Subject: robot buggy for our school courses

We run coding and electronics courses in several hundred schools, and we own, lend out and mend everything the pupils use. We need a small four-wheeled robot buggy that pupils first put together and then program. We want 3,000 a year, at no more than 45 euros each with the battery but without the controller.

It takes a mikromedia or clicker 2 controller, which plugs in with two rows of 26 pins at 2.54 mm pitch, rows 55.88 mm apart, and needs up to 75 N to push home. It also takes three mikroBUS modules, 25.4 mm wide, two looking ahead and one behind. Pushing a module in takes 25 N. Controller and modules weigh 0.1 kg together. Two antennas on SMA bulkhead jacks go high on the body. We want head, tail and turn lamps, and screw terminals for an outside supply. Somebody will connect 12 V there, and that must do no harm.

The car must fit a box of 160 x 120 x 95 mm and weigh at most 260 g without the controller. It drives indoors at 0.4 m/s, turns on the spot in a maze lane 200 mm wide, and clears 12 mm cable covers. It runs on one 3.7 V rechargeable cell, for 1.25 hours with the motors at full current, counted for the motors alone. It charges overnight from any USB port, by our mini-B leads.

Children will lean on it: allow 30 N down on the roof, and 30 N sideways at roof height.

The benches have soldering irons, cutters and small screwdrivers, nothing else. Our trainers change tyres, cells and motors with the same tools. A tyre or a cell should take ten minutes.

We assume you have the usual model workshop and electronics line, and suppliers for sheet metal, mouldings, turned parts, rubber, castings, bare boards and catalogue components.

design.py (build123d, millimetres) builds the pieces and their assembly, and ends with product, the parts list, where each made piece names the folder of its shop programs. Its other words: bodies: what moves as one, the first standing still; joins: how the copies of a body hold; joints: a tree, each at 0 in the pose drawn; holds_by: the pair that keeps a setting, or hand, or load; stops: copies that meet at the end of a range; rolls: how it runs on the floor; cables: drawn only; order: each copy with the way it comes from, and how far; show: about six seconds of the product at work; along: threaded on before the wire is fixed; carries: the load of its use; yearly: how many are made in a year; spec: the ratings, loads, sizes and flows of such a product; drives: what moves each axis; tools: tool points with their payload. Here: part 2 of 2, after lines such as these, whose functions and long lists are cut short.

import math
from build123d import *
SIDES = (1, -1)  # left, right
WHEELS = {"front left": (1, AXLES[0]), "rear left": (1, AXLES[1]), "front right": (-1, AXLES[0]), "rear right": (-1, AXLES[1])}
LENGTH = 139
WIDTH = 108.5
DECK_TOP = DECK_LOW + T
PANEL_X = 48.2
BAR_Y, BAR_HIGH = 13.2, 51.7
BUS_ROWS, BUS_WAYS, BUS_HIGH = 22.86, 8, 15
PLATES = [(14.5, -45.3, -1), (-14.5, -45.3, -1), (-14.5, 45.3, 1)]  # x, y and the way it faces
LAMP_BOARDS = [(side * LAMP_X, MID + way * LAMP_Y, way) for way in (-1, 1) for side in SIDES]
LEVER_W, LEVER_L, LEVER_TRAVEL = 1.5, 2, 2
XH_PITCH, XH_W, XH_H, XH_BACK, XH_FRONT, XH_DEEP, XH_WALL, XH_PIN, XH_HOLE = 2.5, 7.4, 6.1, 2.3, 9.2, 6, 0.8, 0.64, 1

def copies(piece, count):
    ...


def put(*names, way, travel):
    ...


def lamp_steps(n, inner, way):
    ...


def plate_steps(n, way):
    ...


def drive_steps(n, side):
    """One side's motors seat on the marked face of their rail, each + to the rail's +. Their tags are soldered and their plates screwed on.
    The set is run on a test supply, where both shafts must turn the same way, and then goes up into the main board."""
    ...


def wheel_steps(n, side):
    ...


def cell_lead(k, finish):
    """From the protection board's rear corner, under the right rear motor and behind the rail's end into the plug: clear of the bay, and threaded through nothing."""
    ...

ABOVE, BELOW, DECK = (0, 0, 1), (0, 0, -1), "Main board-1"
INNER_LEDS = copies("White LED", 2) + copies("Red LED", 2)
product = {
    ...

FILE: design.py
    # VBAT   3.7 V, 2.6 A: the cell, by its protection board, two leads, the XH plug and resettable fuse F1; charged at 0.25 A by U2 from VBUS.
    # VBUS   5 V, 0.25 A: the USB socket, or the VCC-IN terminal, each through a diode, and then guard Q8, which opens above 5.6 V and bears 24 V.
    #        Divider R26, R27 reports it to the controller socket's VBUS pin.
    # VSYS   3.7 V, 2.6 A: VBAT through Q1. The slide switch works Q1 and Q7, so "off" cuts drives, lamps and both rails below.
    # +5V    5 V, 0.3 A, and 0.16 A more while the controller holds +3V3: converter U3 from VSYS; controller, mikroBUS sockets.
    # +3V3   3.3 V, 0.2 A: regulator U1, from VBAT through Q7 and diode D7; controller, mikroBUS sockets.
    #        When the cell is low or the motors pull it down, the controller's own regulator holds this rail, and D7 blocks the way back.
    # Motors 0.4 A each: the left pair from bridge U4, the right pair from U5, by tracks on the main board and the rails to their tags.
    "cables": [cell_lead(0, "red pvc"), cell_lead(1, "black pvc")],
    "order": [
        {"put": [DECK]},
        *[put(f"Controller socket-{n}", f"Controller contacts-{n}", way=ABOVE, travel=10) for n in (1, 2)],
        put("USB socket-1", "USB insert-1", way=ABOVE, travel=10),
        put("Power switch-1", "Switch cover-1", "Switch lever-1", way=ABOVE, travel=10),
        put("Terminal block-1", "Terminal clamps-1", way=ABOVE, travel=15),
        put(*copies("Cover nut", 2), way=ABOVE, travel=10),
        put("Battery socket-1", way=BELOW, travel=10),
        *[step for n, (inner, (_, _, way)) in enumerate(zip(INNER_LEDS, LAMP_BOARDS), 1) for step in lamp_steps(n, inner, way)],
        *[step for n, side in enumerate(SIDES, 1) for step in drive_steps(n, side)],
        *[step for n, (_, _, way) in enumerate(PLATES, 1) for step in plate_steps(n, way)],
        {"group": "body", "steps": [{"put": ["Top bar-1"]}, *[put(f"Side panel-{n}", way=(side, 0, 0), travel=8) for n, side in enumerate(SIDES, 1)]]},
        put("@body", way=ABOVE, travel=40),
        # The cell slides in tail first, with its leads and plug trailing outside. The leads are laid out past the cover's rear edge
        # before it is screwed on, and the plug goes in after it. Nothing is soldered with the cell aboard.
        put("Cell-1", "Cell protection-1", way=(-1, 0, 0), travel=85),
        {"group": "cover", "steps": [{"put": ["Cell cover-1"]}, put(*copies("Cover spacer", 2), way=ABOVE, travel=15)]},
        put("@cover", way=BELOW, travel=20),
        put(*copies("Cover screw", 2), way=BELOW, travel=25),
        put("Battery plug-1", way=(-1, 0, 0), travel=XH_DEEP + 1),
        *[step for n, (side, _) in enumerate(WHEELS.values(), 1) for step in wheel_steps(n, side)],
    ],
    "show": [
        {"move": {"power": LEVER_TRAVEL}, "seconds": 0.5},
        {"light": True, "seconds": 0.5},
        {"move": {"roll": 265}, "seconds": 2},
        {"move": {"roll": -130}, "seconds": 2},
        {"move": {"roll": 0}, "seconds": 1},
    ],
    "spec": {"size": [WIDTH, LENGTH, 84], "grams": 238, "volts": 3.7, "run_hours": 1.25,
             "loads": [*[{"on": f"Socket plate-{n}", "newtons": 25, "way": [0, -way, 0], "at": [x, y, DECK_TOP + BUS_HIGH]} for n, (x, y, way) in enumerate(PLATES, 1)],  # plugging a module in
                       {"on": "Top bar-1", "newtons": 30, "way": [0, 0, -1], "at": [0, BAR_Y, DECK_TOP + BAR_HIGH]},  # a hand on the roof
                       {"on": "Side panel-1", "newtons": 30, "way": [-1, 0, 0], "at": [PANEL_X, BAR_Y, DECK_TOP + BAR_HIGH]}]},
}
